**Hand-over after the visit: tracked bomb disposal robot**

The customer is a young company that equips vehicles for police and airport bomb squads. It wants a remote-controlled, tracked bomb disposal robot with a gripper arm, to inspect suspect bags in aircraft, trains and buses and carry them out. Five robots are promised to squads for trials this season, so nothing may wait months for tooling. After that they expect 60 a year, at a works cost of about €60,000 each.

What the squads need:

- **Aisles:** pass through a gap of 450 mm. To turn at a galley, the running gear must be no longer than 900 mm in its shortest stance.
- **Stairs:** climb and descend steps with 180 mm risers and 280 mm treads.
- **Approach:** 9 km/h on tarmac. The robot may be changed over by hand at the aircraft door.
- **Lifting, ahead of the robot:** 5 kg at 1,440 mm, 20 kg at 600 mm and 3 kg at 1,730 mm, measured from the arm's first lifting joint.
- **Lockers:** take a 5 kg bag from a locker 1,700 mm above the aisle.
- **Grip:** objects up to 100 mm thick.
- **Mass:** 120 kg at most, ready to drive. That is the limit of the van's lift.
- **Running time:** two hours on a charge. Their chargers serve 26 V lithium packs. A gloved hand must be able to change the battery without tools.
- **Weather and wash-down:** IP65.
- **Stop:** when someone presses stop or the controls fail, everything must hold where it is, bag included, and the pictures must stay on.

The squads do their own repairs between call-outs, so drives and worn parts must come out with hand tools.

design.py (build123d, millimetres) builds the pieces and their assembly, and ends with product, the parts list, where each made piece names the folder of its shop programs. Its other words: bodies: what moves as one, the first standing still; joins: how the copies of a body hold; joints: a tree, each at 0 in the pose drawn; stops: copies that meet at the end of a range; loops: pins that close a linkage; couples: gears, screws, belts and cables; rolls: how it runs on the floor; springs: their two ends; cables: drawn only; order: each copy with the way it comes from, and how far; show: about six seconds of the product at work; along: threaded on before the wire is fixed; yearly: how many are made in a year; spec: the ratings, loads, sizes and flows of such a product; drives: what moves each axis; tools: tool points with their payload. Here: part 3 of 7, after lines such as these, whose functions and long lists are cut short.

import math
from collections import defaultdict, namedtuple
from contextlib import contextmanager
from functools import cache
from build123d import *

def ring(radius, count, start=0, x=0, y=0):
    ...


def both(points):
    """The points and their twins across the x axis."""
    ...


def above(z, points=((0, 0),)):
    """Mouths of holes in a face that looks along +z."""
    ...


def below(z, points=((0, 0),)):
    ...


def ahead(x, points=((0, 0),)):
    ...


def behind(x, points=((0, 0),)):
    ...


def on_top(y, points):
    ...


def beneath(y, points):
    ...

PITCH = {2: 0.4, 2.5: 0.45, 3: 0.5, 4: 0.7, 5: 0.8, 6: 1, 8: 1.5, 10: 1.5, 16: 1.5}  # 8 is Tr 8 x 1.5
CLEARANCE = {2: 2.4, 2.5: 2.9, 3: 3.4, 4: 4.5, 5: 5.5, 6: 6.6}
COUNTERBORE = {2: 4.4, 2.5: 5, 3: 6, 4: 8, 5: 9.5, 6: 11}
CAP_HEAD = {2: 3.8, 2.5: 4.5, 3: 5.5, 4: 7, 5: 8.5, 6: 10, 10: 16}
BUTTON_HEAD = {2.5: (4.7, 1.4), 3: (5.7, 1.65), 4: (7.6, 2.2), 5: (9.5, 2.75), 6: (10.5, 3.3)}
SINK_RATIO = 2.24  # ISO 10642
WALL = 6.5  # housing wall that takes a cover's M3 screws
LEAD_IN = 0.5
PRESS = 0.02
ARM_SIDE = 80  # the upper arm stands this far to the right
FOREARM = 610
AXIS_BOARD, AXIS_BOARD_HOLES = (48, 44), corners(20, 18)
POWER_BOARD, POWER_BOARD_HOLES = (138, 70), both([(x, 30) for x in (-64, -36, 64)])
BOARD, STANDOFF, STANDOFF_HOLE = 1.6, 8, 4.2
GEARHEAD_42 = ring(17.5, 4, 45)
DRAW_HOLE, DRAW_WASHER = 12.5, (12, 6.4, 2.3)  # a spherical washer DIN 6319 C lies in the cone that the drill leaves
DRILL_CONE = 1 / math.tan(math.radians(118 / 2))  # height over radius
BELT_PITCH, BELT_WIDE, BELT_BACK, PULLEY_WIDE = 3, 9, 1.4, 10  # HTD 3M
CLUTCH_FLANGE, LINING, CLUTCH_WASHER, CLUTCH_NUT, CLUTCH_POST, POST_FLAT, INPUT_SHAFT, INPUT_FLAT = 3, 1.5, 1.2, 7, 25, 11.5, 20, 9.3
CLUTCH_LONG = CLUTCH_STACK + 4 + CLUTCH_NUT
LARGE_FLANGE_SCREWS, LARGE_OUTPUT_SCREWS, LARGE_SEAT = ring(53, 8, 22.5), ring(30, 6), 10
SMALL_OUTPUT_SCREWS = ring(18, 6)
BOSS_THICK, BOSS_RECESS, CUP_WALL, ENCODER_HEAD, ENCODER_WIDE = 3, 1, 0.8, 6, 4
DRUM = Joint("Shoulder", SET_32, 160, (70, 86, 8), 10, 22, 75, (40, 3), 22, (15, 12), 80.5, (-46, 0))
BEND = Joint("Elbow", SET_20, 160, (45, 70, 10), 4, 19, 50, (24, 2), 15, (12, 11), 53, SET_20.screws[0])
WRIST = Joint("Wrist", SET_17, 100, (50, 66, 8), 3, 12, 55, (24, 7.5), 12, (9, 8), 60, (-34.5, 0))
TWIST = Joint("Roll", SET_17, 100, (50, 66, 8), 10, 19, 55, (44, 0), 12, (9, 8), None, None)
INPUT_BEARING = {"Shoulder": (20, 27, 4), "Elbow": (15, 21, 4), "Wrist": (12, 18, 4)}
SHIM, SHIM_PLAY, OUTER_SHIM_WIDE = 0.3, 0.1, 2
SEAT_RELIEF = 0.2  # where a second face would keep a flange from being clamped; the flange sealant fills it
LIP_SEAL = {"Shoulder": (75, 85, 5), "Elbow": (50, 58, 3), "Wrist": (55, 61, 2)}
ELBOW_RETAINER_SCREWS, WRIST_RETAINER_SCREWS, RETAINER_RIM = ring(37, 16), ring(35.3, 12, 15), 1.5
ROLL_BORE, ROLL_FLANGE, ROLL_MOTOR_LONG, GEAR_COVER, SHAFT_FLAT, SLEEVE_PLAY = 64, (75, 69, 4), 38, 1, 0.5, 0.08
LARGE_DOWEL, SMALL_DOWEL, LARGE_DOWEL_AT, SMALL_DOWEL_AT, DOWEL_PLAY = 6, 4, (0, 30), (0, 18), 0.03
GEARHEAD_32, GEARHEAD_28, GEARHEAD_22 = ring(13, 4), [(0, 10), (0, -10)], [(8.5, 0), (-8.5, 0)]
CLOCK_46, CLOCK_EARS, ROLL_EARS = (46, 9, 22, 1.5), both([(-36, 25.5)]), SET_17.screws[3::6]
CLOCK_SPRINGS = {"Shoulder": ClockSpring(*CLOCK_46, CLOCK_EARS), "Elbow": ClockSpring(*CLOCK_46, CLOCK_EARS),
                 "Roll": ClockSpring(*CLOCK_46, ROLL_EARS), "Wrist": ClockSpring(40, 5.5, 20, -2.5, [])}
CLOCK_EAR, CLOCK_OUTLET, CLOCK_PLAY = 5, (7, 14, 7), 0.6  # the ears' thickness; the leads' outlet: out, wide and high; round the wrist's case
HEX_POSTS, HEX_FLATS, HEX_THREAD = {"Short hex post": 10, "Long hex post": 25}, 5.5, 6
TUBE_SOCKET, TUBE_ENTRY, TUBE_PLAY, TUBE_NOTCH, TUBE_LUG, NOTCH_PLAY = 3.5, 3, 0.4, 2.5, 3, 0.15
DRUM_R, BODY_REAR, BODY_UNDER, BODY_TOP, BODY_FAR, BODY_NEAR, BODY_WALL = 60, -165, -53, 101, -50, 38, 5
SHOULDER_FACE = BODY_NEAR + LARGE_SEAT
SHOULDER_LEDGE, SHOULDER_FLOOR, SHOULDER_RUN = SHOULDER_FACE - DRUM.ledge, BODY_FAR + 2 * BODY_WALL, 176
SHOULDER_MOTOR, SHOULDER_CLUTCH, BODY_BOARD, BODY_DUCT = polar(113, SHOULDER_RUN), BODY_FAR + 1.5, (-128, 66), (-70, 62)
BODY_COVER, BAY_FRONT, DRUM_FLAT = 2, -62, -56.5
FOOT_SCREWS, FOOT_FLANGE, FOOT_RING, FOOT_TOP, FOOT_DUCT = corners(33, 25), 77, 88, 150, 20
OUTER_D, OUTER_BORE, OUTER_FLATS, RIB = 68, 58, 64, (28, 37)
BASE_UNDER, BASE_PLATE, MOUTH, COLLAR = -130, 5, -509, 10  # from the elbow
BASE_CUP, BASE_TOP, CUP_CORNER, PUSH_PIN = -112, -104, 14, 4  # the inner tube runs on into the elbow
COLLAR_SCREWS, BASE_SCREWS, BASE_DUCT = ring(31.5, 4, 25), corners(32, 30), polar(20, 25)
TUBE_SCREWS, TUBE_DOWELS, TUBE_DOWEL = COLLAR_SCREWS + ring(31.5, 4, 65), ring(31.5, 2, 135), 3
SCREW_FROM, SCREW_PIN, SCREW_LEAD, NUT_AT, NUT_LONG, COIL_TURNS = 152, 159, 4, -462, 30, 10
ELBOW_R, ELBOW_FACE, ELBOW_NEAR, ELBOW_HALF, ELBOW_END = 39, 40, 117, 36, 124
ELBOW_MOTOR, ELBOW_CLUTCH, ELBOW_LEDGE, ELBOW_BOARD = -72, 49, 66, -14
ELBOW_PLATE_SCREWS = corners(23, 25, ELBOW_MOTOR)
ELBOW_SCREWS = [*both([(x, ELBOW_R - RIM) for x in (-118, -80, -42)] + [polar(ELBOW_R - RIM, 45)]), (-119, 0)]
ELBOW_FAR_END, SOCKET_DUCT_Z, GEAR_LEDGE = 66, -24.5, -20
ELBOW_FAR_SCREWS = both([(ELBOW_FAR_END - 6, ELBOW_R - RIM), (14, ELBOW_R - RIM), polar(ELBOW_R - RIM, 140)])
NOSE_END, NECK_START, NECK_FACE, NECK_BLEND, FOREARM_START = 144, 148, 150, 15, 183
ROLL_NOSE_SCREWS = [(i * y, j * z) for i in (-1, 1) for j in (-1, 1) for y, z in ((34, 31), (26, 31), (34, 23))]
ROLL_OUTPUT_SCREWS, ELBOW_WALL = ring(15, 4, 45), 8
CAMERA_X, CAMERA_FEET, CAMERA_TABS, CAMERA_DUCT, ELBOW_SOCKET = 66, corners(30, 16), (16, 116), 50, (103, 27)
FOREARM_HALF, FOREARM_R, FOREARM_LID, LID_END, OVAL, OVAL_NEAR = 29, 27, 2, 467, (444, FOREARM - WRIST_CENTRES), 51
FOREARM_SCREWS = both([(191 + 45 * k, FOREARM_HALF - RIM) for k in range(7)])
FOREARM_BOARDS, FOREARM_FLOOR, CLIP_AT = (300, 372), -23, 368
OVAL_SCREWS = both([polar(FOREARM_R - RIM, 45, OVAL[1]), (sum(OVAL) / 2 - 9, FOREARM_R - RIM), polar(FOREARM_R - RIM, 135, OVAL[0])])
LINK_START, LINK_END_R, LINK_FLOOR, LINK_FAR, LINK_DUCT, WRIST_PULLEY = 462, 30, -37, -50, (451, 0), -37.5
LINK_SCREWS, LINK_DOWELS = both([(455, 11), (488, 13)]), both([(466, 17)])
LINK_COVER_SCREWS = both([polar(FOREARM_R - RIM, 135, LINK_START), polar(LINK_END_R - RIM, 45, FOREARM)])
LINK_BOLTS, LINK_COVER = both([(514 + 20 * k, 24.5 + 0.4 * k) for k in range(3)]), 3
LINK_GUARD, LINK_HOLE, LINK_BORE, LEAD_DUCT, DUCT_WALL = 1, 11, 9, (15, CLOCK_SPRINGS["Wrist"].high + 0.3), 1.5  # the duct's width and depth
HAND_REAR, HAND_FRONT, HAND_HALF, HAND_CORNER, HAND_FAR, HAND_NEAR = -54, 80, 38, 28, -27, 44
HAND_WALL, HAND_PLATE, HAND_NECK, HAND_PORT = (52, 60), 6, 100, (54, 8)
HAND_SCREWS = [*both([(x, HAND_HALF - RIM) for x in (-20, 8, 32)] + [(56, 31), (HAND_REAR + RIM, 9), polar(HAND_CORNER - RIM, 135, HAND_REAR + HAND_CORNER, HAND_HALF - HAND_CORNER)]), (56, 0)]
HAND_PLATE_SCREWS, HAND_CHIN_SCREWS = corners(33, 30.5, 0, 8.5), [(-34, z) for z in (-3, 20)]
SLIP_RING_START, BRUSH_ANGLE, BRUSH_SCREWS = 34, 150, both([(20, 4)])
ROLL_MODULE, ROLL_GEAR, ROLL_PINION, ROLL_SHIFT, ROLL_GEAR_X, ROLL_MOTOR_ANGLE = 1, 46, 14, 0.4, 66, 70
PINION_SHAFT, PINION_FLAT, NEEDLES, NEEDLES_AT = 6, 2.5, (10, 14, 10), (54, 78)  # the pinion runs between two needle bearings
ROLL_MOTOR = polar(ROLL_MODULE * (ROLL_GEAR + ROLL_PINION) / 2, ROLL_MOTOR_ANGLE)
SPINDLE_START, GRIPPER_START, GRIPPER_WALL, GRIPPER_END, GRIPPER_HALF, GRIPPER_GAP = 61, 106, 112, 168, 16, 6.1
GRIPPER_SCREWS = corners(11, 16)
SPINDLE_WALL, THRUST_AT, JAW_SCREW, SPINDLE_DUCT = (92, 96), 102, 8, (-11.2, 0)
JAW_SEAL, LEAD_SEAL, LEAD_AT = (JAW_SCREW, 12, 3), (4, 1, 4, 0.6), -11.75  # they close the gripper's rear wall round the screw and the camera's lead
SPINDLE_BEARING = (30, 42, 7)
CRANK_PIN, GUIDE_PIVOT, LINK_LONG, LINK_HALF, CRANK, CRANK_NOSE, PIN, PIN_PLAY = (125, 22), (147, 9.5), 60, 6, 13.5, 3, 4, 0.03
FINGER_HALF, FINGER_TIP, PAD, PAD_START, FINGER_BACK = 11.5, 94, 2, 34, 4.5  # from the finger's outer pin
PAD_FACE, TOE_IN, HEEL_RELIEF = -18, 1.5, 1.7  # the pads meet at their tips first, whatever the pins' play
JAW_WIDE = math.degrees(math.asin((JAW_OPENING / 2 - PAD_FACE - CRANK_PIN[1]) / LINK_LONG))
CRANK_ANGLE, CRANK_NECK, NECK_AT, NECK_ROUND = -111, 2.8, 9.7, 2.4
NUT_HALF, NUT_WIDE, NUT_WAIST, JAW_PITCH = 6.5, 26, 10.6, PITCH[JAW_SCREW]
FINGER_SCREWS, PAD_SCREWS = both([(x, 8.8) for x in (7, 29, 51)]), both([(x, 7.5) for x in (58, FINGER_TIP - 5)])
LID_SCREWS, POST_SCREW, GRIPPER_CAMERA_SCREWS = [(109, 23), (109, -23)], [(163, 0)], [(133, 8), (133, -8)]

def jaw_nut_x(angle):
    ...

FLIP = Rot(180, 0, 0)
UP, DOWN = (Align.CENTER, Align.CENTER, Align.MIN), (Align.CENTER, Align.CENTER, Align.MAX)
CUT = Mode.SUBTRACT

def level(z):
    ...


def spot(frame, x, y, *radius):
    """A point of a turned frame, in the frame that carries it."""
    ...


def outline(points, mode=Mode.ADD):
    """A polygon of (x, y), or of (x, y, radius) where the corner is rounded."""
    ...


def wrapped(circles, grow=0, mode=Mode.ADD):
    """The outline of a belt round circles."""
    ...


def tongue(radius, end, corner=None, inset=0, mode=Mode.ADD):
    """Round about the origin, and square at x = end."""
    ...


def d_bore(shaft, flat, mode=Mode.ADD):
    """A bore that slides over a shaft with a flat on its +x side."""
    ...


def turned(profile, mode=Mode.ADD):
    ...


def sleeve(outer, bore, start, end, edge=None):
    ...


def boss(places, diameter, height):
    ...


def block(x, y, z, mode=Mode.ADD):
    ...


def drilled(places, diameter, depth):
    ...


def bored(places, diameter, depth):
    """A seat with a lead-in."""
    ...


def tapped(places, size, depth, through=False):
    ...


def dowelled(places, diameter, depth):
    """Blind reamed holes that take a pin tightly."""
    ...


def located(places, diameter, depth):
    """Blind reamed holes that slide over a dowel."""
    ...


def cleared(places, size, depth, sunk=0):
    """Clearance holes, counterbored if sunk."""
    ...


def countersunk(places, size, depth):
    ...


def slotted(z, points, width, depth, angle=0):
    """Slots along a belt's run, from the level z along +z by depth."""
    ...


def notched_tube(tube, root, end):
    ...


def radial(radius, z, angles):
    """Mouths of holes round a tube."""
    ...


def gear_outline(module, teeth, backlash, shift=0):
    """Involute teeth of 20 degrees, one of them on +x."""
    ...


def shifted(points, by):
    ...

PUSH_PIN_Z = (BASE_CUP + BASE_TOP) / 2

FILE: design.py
@cache
def make_elbow_base():
    top = BASE_UNDER + BASE_PLATE
    with BuildPart() as base:
        with BuildSketch(level(BASE_UNDER)):
            RectangleRounded(2 * ELBOW_R, 2 * (ARM_SIDE - ELBOW_FACE), 1)
        extrude(amount=BASE_PLATE)
        with BuildSketch(level(top)):  # a cup inside the elbow housing
            RectangleRounded(OUTER_FLATS, OUTER_FLATS, CUP_CORNER)
        extrude(amount=BASE_TOP - top)
        bored(below(BASE_UNDER), OUTER_BORE + 0.2, BASE_CUP - BASE_UNDER)
        bored(below(BASE_CUP), 28.1, BASE_TOP - BASE_CUP)
        drilled(above(BASE_TOP, [BASE_DUCT]), 8, BASE_TOP - BASE_CUP)
        cleared(above(top, BASE_SCREWS), 5, BASE_PLATE)
        cleared(above(BASE_TOP, TUBE_SCREWS), 3, BASE_TOP - BASE_UNDER, sunk=5)
        located(below(BASE_UNDER, TUBE_DOWELS), TUBE_DOWEL, 7)
        drilled(radial(OUTER_FLATS / 2, PUSH_PIN_Z, (90, 270)), PUSH_PIN - PRESS, 20)
    return base.part


# ================================================================ elbow
ELBOW_FOOT = BASE_UNDER + BASE_PLATE


@cache
def make_elbow_housing():
    with BuildPart() as housing:
        with BuildSketch(level(ELBOW_FACE)):
            tongue(ELBOW_R, ELBOW_FOOT, 1)
        extrude(amount=ELBOW_NEAR - ELBOW_FACE)
        with BuildSketch(level(ELBOW_NEAR)):
            tongue(ELBOW_R, ELBOW_FOOT + 14, 8.5, inset=WALL)
        extrude(amount=ELBOW_LEDGE - ELBOW_NEAR, mode=CUT)
        with BuildSketch(level(ELBOW_LEDGE)):  # room for the belt
            wrapped([(0, 0, 29), (ELBOW_MOTOR, 0, 14)])
        extrude(amount=ELBOW_FACE + 8 - ELBOW_LEDGE, mode=CUT)
        bored(below(ELBOW_FACE), 24, 8)
        cleared(above(ELBOW_FACE + 8, SMALL_OUTPUT_SCREWS), 5, 8, sunk=5)
        drilled(below(ELBOW_FACE, [SMALL_DOWEL_AT]), SMALL_DOWEL + DOWEL_PLAY, 8)
        tapped(above(ELBOW_LEDGE, ELBOW_PLATE_SCREWS), 4, 10)
        tapped(above(ELBOW_LEDGE, CLOCK_EARS), 3, HEX_THREAD + 1)
        tapped(above(ELBOW_NEAR, ELBOW_SCREWS[:-1]), 3, 7)
        tapped(above(ELBOW_NEAR, ELBOW_SCREWS[-1:]), 3, 5, through=True)
        tapped(behind(ELBOW_FOOT, shifted(BASE_SCREWS, (0, ARM_SIDE))), 5, 9)
        with BuildSketch(Plane.YZ.offset(ELBOW_FOOT)):  # room for the base's cup
            with Locations((0, ARM_SIDE)):
                RectangleRounded(OUTER_FLATS + 0.2, OUTER_FLATS + 0.2, CUP_CORNER)
        extrude(amount=BASE_TOP + 0.5 - ELBOW_FOOT, mode=CUT)
    return housing.part


@cache
def make_elbow_motor_plate():  # the turret's motor has one too
    with BuildPart() as plate:
        with BuildSketch():
            with Locations((ELBOW_MOTOR, 0)):
                RectangleRounded(60, 62, 6)
        extrude(amount=4)
        drilled(above(4, [(ELBOW_MOTOR, 0)]), 24.2, 4)
        countersunk(below(0, shifted(GEARHEAD_42, (ELBOW_MOTOR, 0))), 4, 4)
        slotted(0, ELBOW_PLATE_SCREWS, CLEARANCE[4], 4)
    return plate.part


@cache
def make_elbow_cover():
    with BuildPart() as cover:
        with BuildSketch():
            tongue(ELBOW_R, ELBOW_FOOT, 1)
        extrude(amount=3)
        cleared(above(3, ELBOW_SCREWS), 3, 3)
        drilled(above(3, shifted(AXIS_BOARD_HOLES, (ELBOW_BOARD, 0))), STANDOFF_HOLE, 3)
    return cover.part


@cache
def make_roll_housing():
    seat, (wide, high, deep) = ELBOW_FACE - BEND.ledge, ROLL_FLANGE
    with BuildPart() as housing:
        with BuildSketch(level(-ELBOW_HALF)):
            tongue(ELBOW_R, ELBOW_END - SEAT_RELIEF)
        extrude(amount=2 * ELBOW_HALF)
        chamfer(housing.edges().group_by(Axis.Z)[-1], 0.4)
        block((-ELBOW_R, ELBOW_FAR_END), (-ELBOW_R, ELBOW_R), (-ELBOW_HALF, 3 - ELBOW_HALF), CUT)
        with BuildSketch(level(-ELBOW_HALF)):  # room for the cables
            tongue(ELBOW_R, ELBOW_FAR_END - 6, 8.5, inset=WALL)
        extrude(amount=ELBOW_HALF + GEAR_LEDGE, mode=CUT)
        with BuildSketch(level(GEAR_LEDGE)):
            outline([(x, y, 8.5) for x, y in ((ELBOW_R, WALL - ELBOW_R), (ELBOW_FAR_END - 6, WALL - ELBOW_R), (ELBOW_FAR_END - 6, ELBOW_R - WALL), (ELBOW_R, ELBOW_R - WALL))])
        extrude(amount=ELBOW_HALF - 4 - GEAR_LEDGE, mode=CUT)
        bored(above(ELBOW_HALF), BEND.gear.across, ELBOW_HALF - seat)
        drilled(above(seat), 52, 1)
        drilled(below(GEAR_LEDGE), 40, seat - ELBOW_WALL - GEAR_LEDGE)
        bored(above(seat - 1), *INPUT_BEARING["Elbow"][1:])
        drilled(above(seat - 1), 18, INPUT_BEARING["Elbow"][2] + 0.5)
        drilled(above(seat - 1), BEND.tube[0] + 0.04, ELBOW_WALL)
        drilled(above(seat, [BEND.head]), 3, seat - GEAR_LEDGE)  # for the encoder's lead
        tapped(above(ELBOW_HALF, ELBOW_RETAINER_SCREWS), 2, 7.5)
        tapped(above(seat, BEND.gear.screws[1:]), 3, 8.5)
        tapped(below(3 - ELBOW_HALF, ELBOW_FAR_SCREWS), 3, 7)
        tapped(below(-ELBOW_HALF, [ELBOW_SOCKET]), 10, 7)
        drilled(below(-ELBOW_HALF, [ELBOW_SOCKET]), 8.5, 12)
        drilled(ahead(ELBOW_END, [(ELBOW_SOCKET[1], SOCKET_DUCT_Z)]), 6, 68)
        with BuildSketch(Plane.YZ.offset(ELBOW_END)):  # for the roll sleeve's flange
            RectangleRounded(wide + 0.2, high + 0.2, 4.2)
        extrude(amount=-deep, mode=CUT)
        bored(ahead(ELBOW_END - deep), ROLL_BORE, ELBOW_END - deep - ELBOW_FAR_END + 12)
        tapped(ahead(ELBOW_END - deep, ROLL_NOSE_SCREWS), 3, 9)
        tapped(on_top(ELBOW_R, [(x, 0) for x in CAMERA_TABS]), 4, 10, through=True)
        drilled(on_top(ELBOW_R, [(CAMERA_DUCT, 0)]), 6, WALL + 1)
    return housing.part


@cache
def make_roll_cover():
    with BuildPart() as cover:
        with BuildSketch():
            tongue(ELBOW_R, ELBOW_FAR_END - 0.2, 1)
        extrude(amount=3)
        cleared(above(3, ELBOW_FAR_SCREWS), 3, 3)
    return cover.part


@cache
def make_roll_nose():
    with BuildPart() as nose:
        seat, lip = TWIST.bearing[1] / 2, NECK_FACE - TWIST.front
        turned([(seat, ELBOW_END, LEAD_IN), (54, ELBOW_END), (54, ELBOW_END + 2), (33, NOSE_END), (TWIST.land / 2 + 1, NOSE_END), (TWIST.land / 2 + 1, lip), (seat, lip)])
        block((-ELBOW_R, ELBOW_R), (-ELBOW_HALF, ELBOW_HALF), (ELBOW_END, NOSE_END), Mode.INTERSECT)
        cleared(above(NOSE_END, ROLL_NOSE_SCREWS), 3, NOSE_END - ELBOW_END, sunk=NOSE_END - ELBOW_END - 4)
        drilled(ahead(ELBOW_R, [(0, ELBOW_END + 6)]), 3, 4)  # for a setting pin
    return nose.part


@cache
def make_camera_bracket():
    with BuildPart() as bracket:
        with BuildSketch():
            with Locations((CAMERA_X, 0)):
                RectangleRounded(86, 48, 4)
                SlotCenterToCenter(CAMERA_TABS[1] - CAMERA_TABS[0], 12)
        extrude(amount=6)
        cleared(above(6, [(x, 0) for x in CAMERA_TABS]), 4, 6)
        countersunk(below(0, shifted(CAMERA_FEET, (CAMERA_X, 0))), 4, 6)
        drilled(above(6, [(CAMERA_DUCT, 0)]), 6.5, 6)
    return bracket.part


# ================================================================ forearm and wrist
@cache
def make_forearm_neck():
    with BuildPart() as neck:
        turned([(6, NECK_FACE), (22.02, NECK_FACE), (22.02, NECK_START, LEAD_IN), (32, NECK_START, LEAD_IN), (32, FOREARM_START - NECK_BLEND), (40, FOREARM_START - 1), (40, FOREARM_START),
                (9.98, FOREARM_START), (9.98, FOREARM_START + 3, LEAD_IN), (6, FOREARM_START + 3)])
        with BuildSketch(level(FOREARM_START - NECK_BLEND)):  # a cone and four flats blend the round into the forearm's square
            Circle(41)
            Rectangle(2 * FOREARM_R, 2 * FOREARM_HALF, mode=CUT)
        extrude(amount=NECK_BLEND, mode=CUT)
        cleared(above(FOREARM_START, ROLL_OUTPUT_SCREWS), 5, FOREARM_START - NECK_FACE)
    return neck.part


LID_SEAT, OVAL_FLOOR, FOREARM_WALL = FOREARM_R - FOREARM_LID, 10 - FOREARM_HALF, FOREARM_START + 12
WRIST_MOTOR_SCREWS = shifted(GEARHEAD_32[1::2], (OVAL[1], 0))
FOREARM_BOSSES = [(x + dx, z) for x in FOREARM_BOARDS for dx, z in AXIS_BOARD_HOLES]


def oval(inset=0):
    wrapped([(x, 0, FOREARM_R - inset) for x in OVAL])


@cache
def make_forearm():
    with BuildPart() as arm:
        block((FOREARM_START, OVAL[0]), (-FOREARM_R, FOREARM_R), (-FOREARM_HALF, FOREARM_HALF))
        with BuildSketch(level(-FOREARM_HALF)):
            oval()
        extrude(amount=OVAL_NEAR + FOREARM_HALF)
        block((FOREARM_START, LID_END), (LID_SEAT, FOREARM_R), (-FOREARM_HALF, FOREARM_HALF), CUT)
        with BuildSketch(Plane.XZ.offset(-LID_SEAT)):  # channel for boards and cables
            outline([(x, z, 6.5) for x, z in ((FOREARM_WALL, WALL - FOREARM_HALF), (OVAL[0] - 10, WALL - FOREARM_HALF), (OVAL[0] - 10, FOREARM_HALF - WALL), (FOREARM_WALL, FOREARM_HALF - WALL))])
        extrude(amount=LID_SEAT - FOREARM_FLOOR, mode=CUT)
        with BuildSketch(level(OVAL_NEAR)):
            oval(WALL)
        extrude(amount=OVAL_FLOOR - OVAL_NEAR, mode=CUT)
        drilled(on_top(FOREARM_FLOOR, FOREARM_BOSSES), STANDOFF_HOLE, FOREARM_R + FOREARM_FLOOR)
        tapped(on_top(LID_SEAT, FOREARM_SCREWS), 3, 6)
        tapped(above(OVAL_NEAR, OVAL_SCREWS), 3, 7)
        bored(behind(FOREARM_START), 20, FOREARM_WALL - FOREARM_START)
        cleared(behind(FOREARM_START, ROLL_OUTPUT_SCREWS), 5, FOREARM_WALL - FOREARM_START)
        slotted(-FOREARM_HALF, [(OVAL[1], 0)], 18, 10)
        drilled(below(-FOREARM_HALF, [LINK_DUCT]), LINK_HOLE, 10)
        slotted(-FOREARM_HALF, WRIST_MOTOR_SCREWS, CLEARANCE[3], 10)
        slotted(-FOREARM_HALF, WRIST_MOTOR_SCREWS, COUNTERBORE[3], 4)
        tapped(below(-FOREARM_HALF, LINK_SCREWS), 5, 10, through=True)
        dowelled(below(-FOREARM_HALF, LINK_DOWELS), SMALL_DOWEL, 6)
    return arm.part


@cache
def make_forearm_cover():
    with BuildPart() as cover:
        with BuildSketch():
            outline([(x, y, 1) for x, y in ((FOREARM_START, -FOREARM_HALF), (LID_END - 0.2, -FOREARM_HALF), (LID_END - 0.2, FOREARM_HALF - 0.2), (FOREARM_START, FOREARM_HALF - 0.2))])
        extrude(amount=FOREARM_LID)
        cleared(above(FOREARM_LID, FOREARM_SCREWS), 3, FOREARM_LID)
    return cover.part


@cache
def make_oval_cover():
    with BuildPart() as cover:
        with BuildSketch():
            oval()
        extrude(amount=2)
        cleared(above(2, OVAL_SCREWS), 3, 2)
    return cover.part


LINK_ENDS = [(LINK_START, 0, FOREARM_R), (FOREARM, 0, LINK_END_R)]


@cache
def make_wrist_link():
    floor = -FOREARM_HALF - LINK_FLOOR
    with BuildPart() as link:
        with BuildSketch(level(LINK_FAR)):
            wrapped(LINK_ENDS)
        extrude(amount=-FOREARM_HALF - LINK_FAR)
        with BuildSketch(level(LINK_FAR)):
            wrapped(LINK_ENDS, -WALL)
        extrude(amount=LINK_FLOOR - LINK_FAR, mode=CUT)
        bored(above(-FOREARM_HALF, [(FOREARM, 0)]), 24, floor)
        drilled(above(-FOREARM_HALF, [(OVAL[1], 0)]), 18, floor)
        drilled(above(-FOREARM_HALF, [LINK_DUCT]), LINK_HOLE, floor)
        drilled(above(-FOREARM_HALF, WRIST_MOTOR_SCREWS), 6, floor)  # for the key that tensions the belt
        cleared(below(LINK_FLOOR, LINK_SCREWS + shifted(SMALL_OUTPUT_SCREWS, (FOREARM, 0))), 5, floor, sunk=5)
        drilled(above(-FOREARM_HALF, LINK_DOWELS + [(FOREARM, -SMALL_DOWEL_AT[1])]), SMALL_DOWEL + DOWEL_PLAY, floor)
        tapped(below(LINK_FAR, LINK_COVER_SCREWS), 3, 7)
        cleared(above(-FOREARM_HALF, LINK_BOLTS), 3, -FOREARM_HALF - LINK_FAR)
    return link.part


DUCT_ENDS = [LINK_DUCT, (FOREARM, 0)]


@cache
def make_link_guard():
    with BuildPart() as guard:
        with BuildSketch():
            wrapped(LINK_ENDS)
        extrude(amount=LINK_GUARD)
        cleared(above(LINK_GUARD, LINK_COVER_SCREWS + LINK_BOLTS), 3, LINK_GUARD)
        drilled(above(LINK_GUARD, DUCT_ENDS), LEAD_DUCT[0], LINK_GUARD)
    return guard.part


@cache
def make_link_cover():
    (wide, deep), pocket = LEAD_DUCT, CLOCK_SPRINGS["Wrist"].across + CLOCK_PLAY
    with BuildPart() as cover:
        with BuildSketch():
            wrapped(LINK_ENDS)
        extrude(amount=LINK_COVER)
        with BuildSketch() as rib:
            wrapped([(x, y, wide / 2 + DUCT_WALL) for x, y in DUCT_ENDS])
            with Locations(DUCT_ENDS[1]):
                Circle(pocket / 2 + DUCT_WALL)
            fillet(rib.vertices().filter_by_position(Axis.X, FOREARM - pocket, FOREARM), 6.5)
        extrude(amount=LINK_COVER - deep - DUCT_WALL)
        with BuildSketch(level(LINK_COVER)):
            wrapped([(x, y, wide / 2) for x, y in DUCT_ENDS])
        extrude(amount=-deep, mode=CUT)
        bored(above(LINK_COVER, DUCT_ENDS[1:]), pocket, deep)  # for the clock spring, whose outlet lies in the duct and keeps it from turning
        cleared(above(LINK_COVER, LINK_COVER_SCREWS), 3, LINK_COVER)
        tapped(above(LINK_COVER, LINK_BOLTS), 3, LINK_COVER, through=True)
    return cover.part


# ================================================================ hand
def hand_outline(front, corner=(), inset=0):
    rear, half, radius = HAND_REAR + inset, HAND_HALF - inset, HAND_CORNER - inset
    outline([(rear, half, radius), (rear, -half, radius), (front, -half, *corner), (front, half, *corner)])


def gear_room(inset=0):
    with Locations((0, (HAND_FAR + HAND_NEAR) / 2)):
        RectangleRounded(60 - 2 * inset, HAND_NEAR - HAND_FAR - 5 - 2 * inset, 13 - inset)


WRIST_SEAT, WRIST_HEAD_Z = WRIST.spline - FOREARM_HALF, WRIST.rear + 1.5 + ENCODER_HEAD - FOREARM_HALF

@cache
def make_hand_housing():
    with BuildPart() as housing:
        with BuildSketch(level(HAND_FAR)):
            hand_outline(HAND_FRONT)
        extrude(amount=HAND_NEAR - HAND_FAR)
        with BuildSketch(level(HAND_NEAR)):
            hand_outline(HAND_WALL[0], (6.5,), WALL)
        extrude(amount=WRIST_SEAT - HAND_NEAR, mode=CUT)
        with BuildSketch(level(WRIST_SEAT)):  # room for the slip ring
            outline([(x, y, 6.5) for x, y in ((32, WALL - HAND_HALF), (HAND_WALL[0], WALL - HAND_HALF), (HAND_WALL[0], HAND_HALF - WALL), (32, HAND_HALF - WALL))])
        extrude(amount=-7 - WRIST_SEAT, mode=CUT)
        with BuildSketch(Plane.YZ.offset(HAND_FRONT)):
            gear_room()
        extrude(amount=HAND_WALL[1] - HAND_FRONT, mode=CUT)
        bored(below(HAND_FAR), WRIST.bearing[1], WRIST.rear - FOREARM_HALF - HAND_FAR)
        drilled(below(HAND_FAR), WRIST.ring + 1, 17)
        drilled(above(WRIST_SEAT), WRIST.gear.cup + 3, WRIST_SEAT - HAND_FAR)
        drilled(above(WRIST_SEAT, [WRIST.head]), ENCODER_HEAD + 0.1, WRIST_SEAT - WRIST_HEAD_Z + ENCODER_HEAD)
        tapped(above(WRIST_SEAT, WRIST.gear.screws), 3, 9.5)
        tapped(below(HAND_FAR, WRIST_RETAINER_SCREWS), 2, 5.5)
        tapped(above(HAND_NEAR, HAND_SCREWS), 3, 6)
        bored(ahead(HAND_WALL[1]), 31, HAND_WALL[1] - SLIP_RING_START + 1)
        drilled(ahead(HAND_WALL[1], [ROLL_MOTOR]), NEEDLES[1] - PRESS, 8)
        cleared(ahead(HAND_WALL[1], [spot(Rot(0, 0, BRUSH_ANGLE), *at) for at in BRUSH_SCREWS]), 2.5, 8, sunk=3)
        cleared(ahead(HAND_WALL[1], shifted([(y, x) for x, y in GEARHEAD_28], ROLL_MOTOR)), 2.5, 8, sunk=3)
        tapped(ahead(HAND_FRONT, HAND_PLATE_SCREWS), 4, 9)
        tapped(ahead(HAND_FRONT, HAND_CHIN_SCREWS), 3, 8)
        tapped(on_top(HAND_HALF, [HAND_PORT]), 10, 6)
        drilled(on_top(HAND_HALF, [HAND_PORT]), 8.5, 20)
    return housing.part


@cache
def make_hand_cover():
    with BuildPart() as cover:
        with BuildSketch():
            hand_outline(HAND_WALL[1] + 1, (7,))
        extrude(amount=2)
        cleared(above(2, HAND_SCREWS), 3, 2)
    return cover.part


@cache
def make_hand_plate():
    face = HAND_FRONT + HAND_PLATE
    with BuildPart() as plate:
        with BuildSketch(level(HAND_FRONT)):
            with Locations((0, (HAND_FAR + HAND_NEAR) / 2)):
                RectangleRounded(2 * HAND_HALF, HAND_NEAR - HAND_FAR, 1)
        extrude(amount=HAND_PLATE)
        with BuildSketch(level(HAND_FRONT)):
            gear_room(0.05)
        extrude(amount=-2)
        boss(above(face, [ROLL_MOTOR]), 22, 6)
        turned([(0, face), (25, face), (25, HAND_NECK, 1), (0, HAND_NECK)])
        creases = [edge for edge in plate.edges().filter_by(Axis.Z) if edge.center().Y > 1 and abs(math.hypot(edge.center().X, edge.center().Y) - 25) < 0.01]
        fillet(creases, 2.7)
        drilled(above(HAND_NECK), 38, HAND_NECK - HAND_FRONT + 2)
        bored(above(HAND_NECK), 42, 7)
        bored(below(HAND_FRONT - 2), 42, 9)
        dowelled(below(NEEDLES_AT[1], [ROLL_MOTOR]), NEEDLES[1], NEEDLES[2])
        cleared(above(face, HAND_PLATE_SCREWS), 4, HAND_PLATE)
        cleared(above(face, HAND_CHIN_SCREWS), 3, HAND_PLATE)
    return plate.part


@cache
def make_spindle():
    with BuildPart() as spindle:
        turned([(12.5, SPINDLE_START, LEAD_IN), (15, SPINDLE_START, LEAD_IN), (15, HAND_NECK), (16.5, HAND_NECK), (16.5, HAND_NECK + 1), (23.5, HAND_NECK + 1),
                (23.5, GRIPPER_START, LEAD_IN), (12.5, GRIPPER_START), (12.5, SPINDLE_WALL[1]), (6, SPINDLE_WALL[1]), (6, SPINDLE_WALL[0]), (12.5, SPINDLE_WALL[0])])
        countersunk(above(SPINDLE_WALL[1], [(y, x) for x, y in GEARHEAD_22]), 2, 4)
        drilled(above(SPINDLE_WALL[1], [SPINDLE_DUCT]), 2.4, 4)  # for the camera's lead
        countersunk(below(HAND_NECK + 1, GRIPPER_SCREWS), 2.5, GRIPPER_START - HAND_NECK - 1)
        with Locations(*below(HAND_NECK, GRIPPER_SCREWS)):  # the countersink passes through the shoulder's edge
            Cone(SINK_RATIO * 1.25, SINK_RATIO * 1.25 + 1, 1, align=DOWN, mode=CUT)
    return spindle.part


@cache
def make_spindle_spacer():
    """The roll gear is pressed home through it and the inner rings, past the balls. It is faced 0.01 shorter than the land between the outer rings: their preload."""
    bore, _, wide = SPINDLE_BEARING
    with BuildPart() as spacer:
        sleeve(33.5, bore + 0.1, HAND_FRONT + wide, HAND_NECK - wide)
    return spacer.part


@cache
def make_roll_gear():
    with BuildPart() as gear:
        with BuildSketch(level(ROLL_GEAR_X)):
            gear_outline(ROLL_MODULE, ROLL_GEAR, 0.08, shift=-ROLL_SHIFT)
        extrude(amount=9)
        turned([(0, ROLL_GEAR_X), (19.5, ROLL_GEAR_X), (19.5, ROLL_GEAR_X + 9), (16.5, ROLL_GEAR_X + 9, 0.8), (16.5, HAND_FRONT), (0, HAND_FRONT)])
        bored(above(HAND_FRONT), 30 - 2 * PRESS, HAND_FRONT - ROLL_GEAR_X)
    return gear.part


@cache
def make_roll_pinion():
    start, end = NEEDLES_AT[0] + 0.5, NEEDLES_AT[1] + NEEDLES[2] - 0.5
    with BuildPart() as pinion:
        with BuildSketch(level(ROLL_GEAR_X - 1)):
            gear_outline(ROLL_MODULE, ROLL_PINION, 0.08, shift=ROLL_SHIFT)
        extrude(amount=11)
        sleeve(NEEDLES[0], 0, start, end, LEAD_IN)
        with BuildSketch(level(start)):
            d_bore(PINION_SHAFT, PINION_FLAT)
        extrude(amount=end - start, mode=CUT)
    return pinion.part


# ================================================================ gripper: its pieces are drawn with z up and y to the left
GRIPPER_PINS = both([CRANK_PIN, GUIDE_PIVOT])
NUT_STOP = jaw_nut_x(JAW_WIDE) + NUT_HALF


def gripper_outline():
    outline([(GRIPPER_START, -27), (132, -27, 10), (GRIPPER_END, -21, 2), (GRIPPER_END, 21, 2), (132, 27, 10), (GRIPPER_START, 27)])


@cache
def make_gripper_body():
    with BuildPart() as body:
        with BuildSketch(level(GRIPPER_GAP)):
            gripper_outline()
        extrude(amount=GRIPPER_HALF - GRIPPER_GAP)
        chamfer(body.edges().group_by(Axis.Z)[-1], 1)
        block((GRIPPER_START, GRIPPER_WALL), (-27, 27), (-GRIPPER_GAP, GRIPPER_GAP))
        block((GRIPPER_START, GRIPPER_WALL), (-19, 19), (-GRIPPER_HALF, -GRIPPER_GAP))
        dowelled(below(GRIPPER_GAP, GRIPPER_PINS), PIN, 7)
        tapped(below(-GRIPPER_GAP, LID_SCREWS) + below(GRIPPER_GAP, POST_SCREW), 3, 7)
        drilled(behind(GRIPPER_START), JAW_SCREW + 0.1, GRIPPER_WALL - GRIPPER_START)
        drilled(behind(GRIPPER_START), *JAW_SEAL[1:])
        drilled(behind(GRIPPER_START, [(0, LEAD_AT)]), 2, GRIPPER_WALL - GRIPPER_START)
        drilled(ahead(GRIPPER_WALL, [(0, LEAD_AT)]), LEAD_SEAL[0], LEAD_SEAL[2])
        tapped(behind(GRIPPER_START, [(y, x) for x, y in GRIPPER_SCREWS if x < 0]), 2.5, GRIPPER_WALL - GRIPPER_START, through=True)
        tapped(behind(GRIPPER_START, [(y, x) for x, y in GRIPPER_SCREWS if x > 0]), 2.5, 6)
    return body.part


@cache
def make_gripper_lid():
    with BuildPart() as lid:
        with BuildSketch(level(-GRIPPER_GAP)):
            gripper_outline()
            outline([(GRIPPER_START, -19.1), (GRIPPER_WALL + 2, -19.1, 1.9), (GRIPPER_WALL + 2, 19.1, 1.9), (GRIPPER_START, 19.1)], CUT)
            with Locations((GRIPPER_WALL + 4, 0)):  # way for the camera's cable
                SlotOverall(12, 5, mode=CUT)
        extrude(amount=-7)
        with BuildSketch(level(-GRIPPER_GAP)):  # middle post: the nut's stop
            outline([(NUT_STOP, -4), (GRIPPER_END - 1, -3), (GRIPPER_END - 1, 3), (NUT_STOP, 4)])
        extrude(amount=2 * GRIPPER_GAP)
        drilled(above(-GRIPPER_GAP, GRIPPER_PINS), PIN + PIN_PLAY, 7)
        cleared(below(-GRIPPER_GAP - 7, LID_SCREWS + POST_SCREW), 3, 7 + 2 * GRIPPER_GAP)
        cleared(above(-GRIPPER_GAP, GRIPPER_CAMERA_SCREWS), 3, 7, sunk=3.2)
    return lid.part


@cache
def make_crank_link():
    arm = Rot(0, 0, CRANK_ANGLE)
    with BuildPart() as link:
        with BuildSketch():
            outline([spot(arm, x, s * y) for s in (-1, 1) for x, y in ((0, CRANK_NOSE), (NECK_AT, CRANK_NOSE), (CRANK - 2.1, 2.1))[::-s]])
            with Locations(*[arm * Pos(NECK_AT, s * (CRANK_NECK / 2 + NECK_ROUND)) for s in (-1, 1)]):  # the neck clears the nut's jaws
                Circle(NECK_ROUND, mode=CUT)
            with Locations(arm * Pos(CRANK, 0)):
                Circle(CRANK_NOSE)
            wrapped([(0, 0, 5), (LINK_LONG, 0, 3.8)])
        extrude(amount=LINK_HALF, both=True)
        drilled(above(LINK_HALF, [(0, 0), (LINK_LONG, 0)]), PIN + PIN_PLAY, 2 * LINK_HALF)
    return link.part


@cache
def make_guide_link():
    with BuildPart() as link:
        with BuildSketch():
            SlotCenterPoint((LINK_LONG / 2, 0), (0, 0), 5)
            with Locations((0, 0), (LINK_LONG, 0)):
                Circle(3.4)
        extrude(amount=LINK_HALF, both=True)
        drilled(above(LINK_HALF, [(0, 0), (LINK_LONG, 0)]), PIN + PIN_PLAY, 2 * LINK_HALF)
    return link.part


@cache
def make_jaw_nut():
    with BuildPart() as nut:
        with BuildSketch():
            Rectangle(2 * NUT_HALF, NUT_WIDE)
            with Locations((0, NUT_WIDE / 2), (0, -NUT_WIDE / 2)):
                SlotOverall(NUT_WIDE - NUT_WAIST, 2 * CRANK_NOSE + 0.1, rotation=90, mode=CUT)
        extrude(amount=LINK_HALF, both=True)
        tapped(ahead(NUT_HALF), JAW_SCREW, 2 * NUT_HALF, through=True)
    return nut.part


@cache
def make_jaw_screw():  # its collar bears on a needle thrust bearing, so that the gearmotor only turns it
    start, end, r = SPINDLE_WALL[1] + 0.1, round(NUT_STOP - 1), JAW_SCREW / 2
    with BuildPart() as screw:
        turned([(0, start), (10, start, LEAD_IN), (10, THRUST_AT), (r, THRUST_AT), (r, end, 1), (0, end)])
        drilled(below(start), 6.1, 4.5)  # takes the gearmotor's shaft
        block((-11, 11), (-1.55, 1.55), (start, start + 4), CUT)  # and its cross pin
    return screw.part


FINGER_PINS = [(0, 0), (GUIDE_PIVOT[0] - CRANK_PIN[0], GUIDE_PIVOT[1] - CRANK_PIN[1])]
PAD_SEAT = Pos(FINGER_TIP, PAD_FACE + PAD) * Rot(0, 0, -TOE_IN) * Pos(-FINGER_TIP, 0)
PAD_SEATS = [PAD_SEAT * place for place in beneath(0, PAD_SCREWS)]


@cache
def make_finger():
    face, heel = PAD_FACE + PAD, PAD_FACE + HEEL_RELIEF
    with BuildPart() as finger:
        with BuildSketch():
            outline([(-5, FINGER_BACK, 2), (-5, -4, 3), (18, heel, 4), (27, heel, 3), spot(PAD_SEAT, PAD_START - 2, 0), (FINGER_TIP, face), (FINGER_TIP, face + 5, 1), (62, FINGER_BACK, 8)])
        extrude(amount=FINGER_HALF, both=True)
        block((-5, 27), (PAD_FACE, FINGER_BACK), (-LINK_HALF - 0.05, LINK_HALF + 0.05), CUT)
        drilled(above(FINGER_HALF, FINGER_PINS), PIN - PRESS, 2 * FINGER_HALF)
        tapped(on_top(FINGER_BACK, FINGER_SCREWS), 2.5, 5)
        tapped(PAD_SEATS[:2], 2.5, 7)
        tapped(PAD_SEATS[2:], 2.5, 9, through=True)
    return finger.part


@cache
def make_finger_plate():
    with BuildPart() as plate:
        with BuildSketch():
            with Locations((FINGER_SCREWS[2][0], 0)):
                RectangleRounded(54, 2 * FINGER_HALF, 1)
        extrude(amount=1)
        cleared(above(1, FINGER_SCREWS), 2.5, 1)
    return plate.part


@cache
def make_finger_pad():
    with BuildPart() as pad:
        with BuildSketch():
            with Locations(((PAD_START + FINGER_TIP) / 2, 0)):
                RectangleRounded(FINGER_TIP - PAD_START, 2 * FINGER_HALF, 1)
        extrude(amount=PAD)
        drilled(above(PAD, PAD_SCREWS), BUTTON_HEAD[2.5][0] + 0.1, PAD)  # the screws' heads lie below its face, and take its shear
        middle, groove, deep = (PAD_START + FINGER_TIP) / 2, 1.5, 1
        with Locations((middle, 0, PAD)), GridLocations(6, 1, 9, 1):  # grooves both ways leave ribs, and let water out
            Box(groove, 2 * FINGER_HALF, deep, align=DOWN, mode=CUT)
        with Locations((middle, 0, PAD)), GridLocations(1, 7.5, 1, 3):
            Box(FINGER_TIP - PAD_START, groove, deep, align=DOWN, mode=CUT)
    return pad.part


@cache
def make_axis_board():
    with BuildPart() as board:
        with BuildSketch():
            Rectangle(*AXIS_BOARD)
        extrude(amount=BOARD)
        drilled(above(BOARD, AXIS_BOARD_HOLES), 3.2, BOARD)
    return board.part


@cache
def make_power_board():
    with BuildPart() as board:
        with BuildSketch():
            Rectangle(*POWER_BOARD)
        extrude(amount=BOARD)
        drilled(above(BOARD, POWER_BOARD_HOLES), 3.2, BOARD)
    return board.part


# ================================================================ the arm's joints, each from its output face at z = 0 downward
SHOULDER_INPUT = SHOULDER_FACE - SHOULDER_CLUTCH + CLUTCH_LONG
ELBOW_INPUT = ELBOW_CLUTCH + CLUTCH_LONG - ELBOW_FACE
WRIST_INPUT = PULLEY_WIDE - WRIST_PULLEY - FOREARM_HALF
CLOCK_SEATS = {"Shoulder": Pos(0, 0, BODY_FAR - HEX_POSTS["Long hex post"] - SHOULDER_FACE) * FLIP, "Elbow": Pos(0, 0, ELBOW_LEDGE + HEX_POSTS["Short hex post"] - ELBOW_FACE),
               "Wrist": Pos(0, 0, LINK_GUARD - LINK_FAR - FOREARM_HALF), "Roll": Pos(0, 0, -TWIST.ledge - ROLL_MOTOR_LONG) * FLIP}
TUBE_ROOTS = {"Shoulder": DRUM.pilot[1], "Elbow": -BEND.ledge - ELBOW_WALL, "Wrist": -WRIST.ledge - GEAR_COVER, "Roll": 0}
TUBE_SPANS = {name: (root, (CLOCK_SEATS[name] * Pos(0, 0, CLOCK_SPRINGS[name].mouth + TUBE_ENTRY)).position.Z) for name, root in TUBE_ROOTS.items()}


def output_flange(joint, inside, step=0):
    """The bearing's inner ring sits against its shoulder, and the flexspline in its recess. inside: the bore's profile, from the recess to the pilot's end."""
    (pilot, high), seat, end = joint.pilot, joint.bearing[0] / 2, -joint.seat - BOSS_RECESS
    turned([(pilot / 2 - 0.02, high, LEAD_IN), (pilot / 2 - 0.02, -step), (seat, -step, LEAD_IN), (seat, -joint.rear), (joint.land / 2, -joint.rear), (joint.land / 2, end, 0.3),
            (joint.gear.boss / 2 + 0.02, end), (joint.gear.boss / 2 + 0.02, -joint.seat), *inside])
    tapped(below(-joint.seat, joint.gear.boss_screws), joint.gear.boss_thread, BOSS_SCREW[joint.name] - BOSS_THICK + 1.5 * PITCH[joint.gear.boss_thread])


BOSS_SCREW = {"Shoulder": 14, "Elbow": 12, "Wrist": 8, "Roll": 10}


@cache
def make_shoulder_flange():
    _, outer, wide = INPUT_BEARING["Shoulder"]
    floor, tube = wide - DRUM.seat, DRUM.tube[0] / 2 + 0.02
    with BuildPart() as flange:
        output_flange(DRUM, [(outer / 2, -DRUM.seat, 0.3), (outer / 2, floor), (12, floor), (12, floor + 1), (tube, floor + 1), (tube, DRUM.pilot[1])])
        tapped(above(0, LARGE_OUTPUT_SCREWS), 6, 11)
        located(above(0, [LARGE_DOWEL_AT]), LARGE_DOWEL, 8)
    return flange.part


def small_flange(joint, bearings):
    """The input shaft passes through it, in bearings that lie in its pilot."""
    _, outer, wide = INPUT_BEARING[joint.name]
    floor, bore = joint.pilot[1] - bearings * wide, outer / 2 - 1.6
    output_flange(joint, [(joint.gear.bore / 2 + 0.5, -joint.seat, 0.3), (joint.gear.bore / 2 + 0.5, floor - 1), (bore, floor - 1), (bore, floor), (outer / 2, floor), (outer / 2, joint.pilot[1], 0.3)])
    tapped(above(0, SMALL_OUTPUT_SCREWS), 5, 8.5)
    located(above(0, [SMALL_DOWEL_AT]), SMALL_DOWEL, 6)


@cache
def make_elbow_flange():
    with BuildPart() as flange:
        small_flange(BEND, 1)
    return flange.part


@cache
def make_wrist_flange():
    with BuildPart() as flange:
        small_flange(WRIST, 2)
    return flange.part


@cache
def make_roll_flange():
    tube = TWIST.tube[0] / 2 + 0.02
    with BuildPart() as flange:
        output_flange(TWIST, [(tube, -TWIST.seat, 0.3), (tube, 0)], NECK_FACE - NECK_START + SEAT_RELIEF)
        tapped(above(0, ROLL_OUTPUT_SCREWS), 5, 11.5)
    return flange.part


def seal_land(joint, end=0):
    """The link's screws clamp the bearing's inner ring through it, and the seal runs on it."""
    with BuildPart() as land:
        sleeve(joint.land, joint.bearing[0] + 0.04, SHIM - joint.front, end, 0.3)
    return land.part


@cache
def make_shoulder_land():
    return seal_land(DRUM)


@cache
def make_elbow_land():
    return seal_land(BEND)


@cache
def make_wrist_land():
    return seal_land(WRIST)


@cache
def make_roll_land():
    return seal_land(TWIST, NECK_START - NECK_FACE)


DRUM_HEAD_Z, BEND_HEAD_Z = DRUM.rear + 2.5, BEND.rear + 6.5


@cache
def make_shoulder_sleeve():
    outer, seat, lip, cup = (DRUM.gear.across - SLEEVE_PLAY) / 2, DRUM.bearing[1] / 2, DRUM.ring / 2 + 0.5, DRUM.gear.cup / 2 + 1
    with BuildPart() as carrier:
        turned([(cup, -DRUM.spline, LEAD_IN), (outer, -DRUM.spline, LEAD_IN), (outer, -DRUM.front, LEAD_IN), (seat, -DRUM.front, LEAD_IN), (seat, -DRUM.shim_seat),
                (lip, -DRUM.shim_seat), (lip, -DRUM.seat), (cup, -DRUM.seat)])
        cleared(above(-DRUM.front, DRUM.gear.screws), 5, DRUM.spline - DRUM.front)
        drilled(below(-DRUM.spline, [DRUM.head]), ENCODER_HEAD + 0.1, DRUM.spline - DRUM_HEAD_Z)
    return carrier.part


@cache
def make_elbow_sleeve():
    """The encoder's head takes the place of one screw."""
    with BuildPart() as carrier:
        sleeve(BEND.gear.across - SLEEVE_PLAY, BEND.ring + 1, -BEND.spline, -BEND.shim_seat, 0.3)
        cleared(above(-BEND.shim_seat, BEND.gear.screws), 3, BEND.spline - BEND.shim_seat, sunk=BEND_HEAD_Z - BEND.shim_seat)
    return carrier.part


@cache
def make_roll_sleeve():
    """Its flange lies between the nose and the housing, whose screws clamp the bearing's outer ring through it."""
    (wide, high, deep), face, cup = ROLL_FLANGE, ELBOW_END - NECK_FACE, TWIST.gear.cup / 2 + 1.5
    collar, tail, room = (TWIST.bearing[1] - SLEEVE_PLAY) / 2, (ROLL_BORE - SLEEVE_PLAY) / 2, -TWIST.seat - 3
    with BuildPart() as carrier:
        turned([(cup, -TWIST.spline, LEAD_IN), (tail, -TWIST.spline, LEAD_IN), (tail, face - deep), (51, face - deep), (51, face), (collar, face), (collar, -TWIST.shim_seat, 0.3),
                (30.5, -TWIST.shim_seat), (30.5, room), (cup, room)])
        with BuildSketch():
            RectangleRounded(wide, high, 4.2)
        extrude(amount=-TWIST.spline, mode=Mode.INTERSECT)
        cleared(above(face, ROLL_NOSE_SCREWS), 3, deep)
        tapped(below(-TWIST.spline, TWIST.gear.screws), 3, 7)
    return carrier.part


@cache
def make_shoulder_retainer():
    (_, seal, wide), top, pilot = LIP_SEAL["Shoulder"], -2, DRUM.gear.across / 2 - 0.5
    with BuildPart() as retainer:
        turned([(40, -DRUM.front), (pilot, -DRUM.front), (pilot, 0.2 - DRUM.front), (DRUM_R, 0.2 - DRUM.front), (DRUM_R, top, LEAD_IN), (seal / 2, top, LEAD_IN), (seal / 2, top - wide), (40, top - wide)])
        block((-DRUM_R, DRUM_FLAT), (-DRUM_R, DRUM_R), (-DRUM.front, top), CUT)  # the body's cover lifts off past it
        cleared(above(top, DRUM.gear.screws), 5, DRUM.front + top, sunk=5)
    return retainer.part


@cache
def make_elbow_retainer():
    (_, seal, wide), rim = LIP_SEAL["Elbow"], RETAINER_RIM - BEND.front
    with BuildPart() as retainer:
        turned([(seal / 2, -BEND.front), (ELBOW_R, -BEND.front), (ELBOW_R, rim), (34.5, rim), (34.5, -0.5), (seal / 2, -0.5, 0.3)])
        cleared(above(rim, ELBOW_RETAINER_SCREWS), 2, RETAINER_RIM)
    return retainer.part


@cache
def make_wrist_retainer():
    seal, spigot, face = LIP_SEAL["Wrist"][1] / 2, WRIST.bearing[1] / 2 - 0.03, -FOREARM_HALF - HAND_FAR
    with BuildPart() as retainer:
        turned([(seal, SHIM - WRIST.front), (spigot, SHIM - WRIST.front), (spigot, face), (HAND_HALF, face), (HAND_HALF, face + RETAINER_RIM), (seal, face + RETAINER_RIM, 0.3)])
        countersunk(above(face + RETAINER_RIM, WRIST_RETAINER_SCREWS), 2, RETAINER_RIM)
    return retainer.part


@cache
def make_gear_cover():
    """It keeps the wrist's grease in, and holds the cable tube."""
    with BuildPart() as cover:
        with BuildSketch():
            Circle(WRIST.gear.across / 2)
        extrude(amount=GEAR_COVER)
        cleared(above(GEAR_COVER, WRIST.gear.screws), 3, GEAR_COVER)
        drilled(above(GEAR_COVER), WRIST.tube[0] + 0.1, GEAR_COVER)
    return cover.part


def shaft_flat(at, start, end):
    block((at, INPUT_SHAFT), (-8, 8), (start, end), CUT)


@cache
def make_shoulder_shaft():
    bore, journal, middle, floor = DRUM.tube[0] / 2 + 0.25, INPUT_SHAFT / 2, DRUM.shaft / 2, SHOULDER_FLOOR - SHOULDER_FACE
    nose = INPUT_BEARING["Shoulder"][2] - DRUM.seat
    with BuildPart() as shaft:
        turned([(bore, -SHOULDER_INPUT), (journal, -SHOULDER_INPUT, 0.3), (journal, floor), (middle, floor), (middle, -DRUM.seat), (journal, -DRUM.seat), (journal, nose, 0.3), (bore, nose)])
        shaft_flat(INPUT_FLAT, -SHOULDER_INPUT, CLUTCH_LONG - SHOULDER_INPUT)
        shaft_flat(middle - SHAFT_FLAT, floor, 3 - DRUM.spline)
    return shaft.part


@cache
def make_elbow_shaft():
    bore, journal, head, nose, tail = BEND.tube[0] / 2 + 0.25, BEND.shaft / 2, INPUT_SHAFT / 2, BEND.pilot[1], -BEND.ledge - 1 - INPUT_BEARING["Elbow"][2]
    with BuildPart() as shaft:
        turned([(bore, tail), (journal, tail, 0.3), (journal, nose), (journal + 1, nose), (journal + 1, nose + 1), (head, nose + 1), (head, ELBOW_INPUT, 0.3), (bore, ELBOW_INPUT)])
        shaft_flat(INPUT_FLAT, ELBOW_INPUT - CLUTCH_LONG, ELBOW_INPUT)
        shaft_flat(journal - SHAFT_FLAT, tail, 3 - BEND.spline)
    return shaft.part


@cache
def make_wrist_shaft():
    bore, journal, collar, tail = WRIST.tube[0] / 2 + 0.15, WRIST.shaft / 2, WRIST.pilot[1] - 2 * INPUT_BEARING["Wrist"][2], 0.5 - WRIST.ledge
    with BuildPart() as shaft:
        turned([(bore, tail), (journal, tail, 0.3), (journal, collar - 3), (journal + 0.7, collar - 3), (journal + 0.7, collar), (journal, collar), (journal, WRIST_INPUT, 0.3), (bore, WRIST_INPUT)])
        shaft_flat(journal - SHAFT_FLAT, WRIST_INPUT - PULLEY_WIDE, WRIST_INPUT)
        shaft_flat(journal - SHAFT_FLAT, tail, 3 - WRIST.spline)
    return shaft.part


def cable_tube(joint):
    """The leads lie still in it, inside the turning shaft. Its free end turns the clock spring's hub."""
    with BuildPart() as tube:
        notched_tube(joint.tube, *TUBE_SPANS[joint.name])
    return tube.part


@cache
def make_shoulder_tube():
    return cable_tube(DRUM)


@cache
def make_elbow_tube():
    return cable_tube(BEND)


@cache
def make_wrist_tube():
    return cable_tube(WRIST)


@cache
def make_roll_tube():
    return cable_tube(TWIST)


# ================================================================ bought parts
# Standard parts have their catalogue's sizes. Motors, reducers, cameras and electrics are sized as such units are, but after no one catalogue
@cache
def make_cap_screw(size, length):  # ISO 4762
    with BuildPart() as screw:
        turned([(0, -length), (size / 2, -length, 0.12 * size), (size / 2, 0), (CAP_HEAD[size] / 2, 0), (CAP_HEAD[size] / 2, size, 0.1 * size), (0, size)])
        with BuildSketch(level(size)):
            RegularPolygon(0.41 * size, 6, major_radius=False)
        extrude(amount=-0.55 * size, mode=CUT)
    return screw.part


@cache
def make_button_screw(size, length):  # ISO 7380
    across, high = BUTTON_HEAD[size]
    with BuildPart() as screw:
        turned([(0, -length), (size / 2, -length, 0.12 * size), (size / 2, 0), (across / 2, 0), (across / 2, 0.2 * high), (0.39 * across, 0.68 * high), (0.23 * across, high), (0, high)])
        with BuildSketch(level(high)):
            RegularPolygon(0.31 * size, 6, major_radius=False)
        extrude(amount=-0.6 * high, mode=CUT)
    return screw.part


@cache
def make_flat_screw(size, length):  # ISO 10642
    head = SINK_RATIO * size / 2
    with BuildPart() as screw:
        turned([(0, -length), (size / 2, -length, 0.1 * size), (size / 2, size / 2 - head), (head, 0), (0, 0)])
        with BuildSketch():
            RegularPolygon(0.31 * size, 6, major_radius=False)
        extrude(amount=-0.44 * size, mode=CUT)
    return screw.part


@cache
def make_ring(outer, bore, high, edge=None, start=0):
    """A washer, lining, spacer, standoff or pin."""
    with BuildPart() as part:
        sleeve(outer, bore, start, high, edge)
    return part.part


@cache
def make_shim(bore, outer):
    return make_ring(outer - SHIM_PLAY, bore + SHIM_PLAY, SHIM)

@cache
def make_inner_ring(bore, outer, wide, ball=0):
    with BuildPart() as race:
        sleeve(bore + 0.32 * (outer - bore), bore, 0, wide)
        if ball:
            with Locations((0, 0, wide / 2)):
                Torus((bore + outer) / 4, ball / 2 + 0.02, mode=CUT)
    return race.part


@cache
def make_outer_ring(bore, outer, wide, ball=0):
    inside, shield = (bore + 0.32 * (outer - bore)) / 2 + 0.05, (outer - 0.32 * (outer - bore)) / 2
    with BuildPart() as race:
        turned([(inside, 0.3), (shield, 0.3), (shield, 0), (outer / 2, 0), (outer / 2, wide), (shield, wide), (shield, wide - 0.3), (inside, wide - 0.3)])
        if ball:  # the row of balls is one ring
            with Locations((0, 0, wide / 2)):
                Torus((bore + outer) / 4, ball / 2)
    return race.part


@cache
def make_lip_seal(bore, outer, wide):  # DIN 3760
    r, big = bore / 2, outer / 2
    with BuildPart() as seal:
        turned([(r, 1), (r + 1.5, 1), (r + 1.5, wide - 1.5), (big - 1.5, wide - 1.5), (big - 1.5, 0), (big, 0), (big, wide), (r + 0.5, wide), (r, 2.5)])
    return seal.part


@cache
def make_thin_seal(bore, outer, wide):
    """A lip seal of low section."""
    r, big = bore / 2, outer / 2
    with BuildPart() as seal:
        turned([(r, 0.4), (r + 0.8, 0.4), (r + 0.8, wide - 0.8), (big - 0.8, wide - 0.8), (big - 0.8, 0), (big, 0), (big, wide), (r + 0.4, wide), (r, 1.2)])
    return seal.part


@cache
def make_circlip():  # DIN 471, 55 x 2
    with BuildPart() as clip:
        sleeve(62, 52, 0, 2)
        block((0, 40), (-3, 3), (0, 2), CUT)
    return clip.part


@cache
def make_key(key, form="A"):  # DIN 6885, on the +x side of its shaft
    width, high, length, middle = key
    with BuildPart() as part:
        with BuildSketch(Plane((0, 0, middle), x_dir=(0, 0, 1), z_dir=(1, 0, 0))):
            SlotOverall(length, width) if form == "A" else Rectangle(length, width)
        extrude(amount=high)
    return part.part


@cache
def make_grommet(hole, bore, wall, high):
    """A rubber bush, a little larger than its hole in a wall under z = 0."""
    with BuildPart() as grommet:
        turned([(bore / 2, -wall), (0.52 * hole, -wall), (0.52 * hole, 0), (hole / 2 + 2, 0), (hole / 2 + 2, high, LEAD_IN), (bore / 2, high)])
    return grommet.part


def make_cable_sleeve(hole, bore, long, over=0.2):
    """A rubber lining, a little larger than its hole in a wall under z = 0."""
    with BuildPart() as lining:
        sleeve(hole + over, bore, -long, 0)
    return lining.part


@cache
def make_draw_washer():
    outer, bore, high = DRAW_WASHER
    with BuildPart() as washer:  # its spherical face is a cone
        turned([(bore / 2, -high), (outer / 2, (outer - bore) / 2 * DRILL_CONE - high), (outer / 2, 0), (bore / 2, 0)])
    return washer.part


@cache
def make_nut(size, flats, high):
    with BuildPart() as nut:
        with BuildSketch():
            RegularPolygon(flats / 2, 6, major_radius=False)
            Circle(size / 2, mode=CUT)
        extrude(amount=high)
    return nut.part


# diameter, length, pilot, shaft, shaft's length, holes in the face, their thread
GEARMOTORS = {
    "Worm gearmotor": (42, 135, 24, 10, 28, GEARHEAD_42, 4),
    "Arm gearmotor": (52, 80, 24, 8, 22, GEARHEAD_42, 4),
    "Elbow motor": (52, 46, 24, 8, 20, GEARHEAD_42, 4),
    "Telescope gearmotor": (32, 80, 17.9, 8, 22, ring(13, 4, 45), 3),
    "Wrist gearmotor": (32, 68, 17.9, 8, 29, GEARHEAD_32, 3),
    "Roll gearmotor": (28, 72, 13.9, 6, 22, GEARHEAD_28, 2.5),
    "Jaw gearmotor": (22, SPINDLE_WALL[0] - SLIP_RING_START, 11.9, 6, 8, GEARHEAD_22, 2),
}
CROSS_PINS = {"Worm gearmotor": (18, 4, 16), "Jaw gearmotor": (6, 3, 11)}  # from the face, across, long
FACE_THREAD = 2  # the depth of a gearhead's threads, in diameters


@cache
def make_gearmotor(name):
    """Gearhead, motor, brake and encoder in a row behind the face at z = 0."""
    across, long, pilot, shaft, _, holes, thread = GEARMOTORS[name]
    r = across / 2
    with BuildPart() as case:
        turned([(shaft / 2 + 0.05, 2), (pilot / 2 - 0.02, 2), (pilot / 2 - 0.02, 0), (r, 0), (r, -0.42 * long), (r - 1, -0.42 * long), (r - 1, -0.76 * long),
                (r - 2, -0.76 * long), (r - 2, -0.9 * long), (r - 4, -0.9 * long), (r - 4, -long, 1), (0, -long), (0, -10), (shaft / 2 + 0.05, -10)])
        drilled(above(0, holes), thread, FACE_THREAD * thread)
    return case.part


@cache
def make_gearmotor_shaft(name):
    shaft, long = GEARMOTORS[name][3:5]
    with BuildPart() as output:
        sleeve(shaft, 0, -10, long, 0.3)
        if shaft == 8:  # a flat for the pulley or the lead screw
            block((3, 5), (-4, 4), (4, long), CUT)
        if name == "Telescope gearmotor":
            drilled(on_top(4, [(0, SCREW_PIN - FOOT_TOP + 6)]), 3 + DOWEL_PLAY, 8)
        if name == "Roll gearmotor":
            block((PINION_FLAT, shaft), (-3, 3), (2, long), CUT)
        if name in CROSS_PINS:
            at, across, length = CROSS_PINS[name]
            with Locations(Pos(0, 0, at) * Rot(0, 90, 0)):
                Cylinder(across / 2, length)
    return output.part
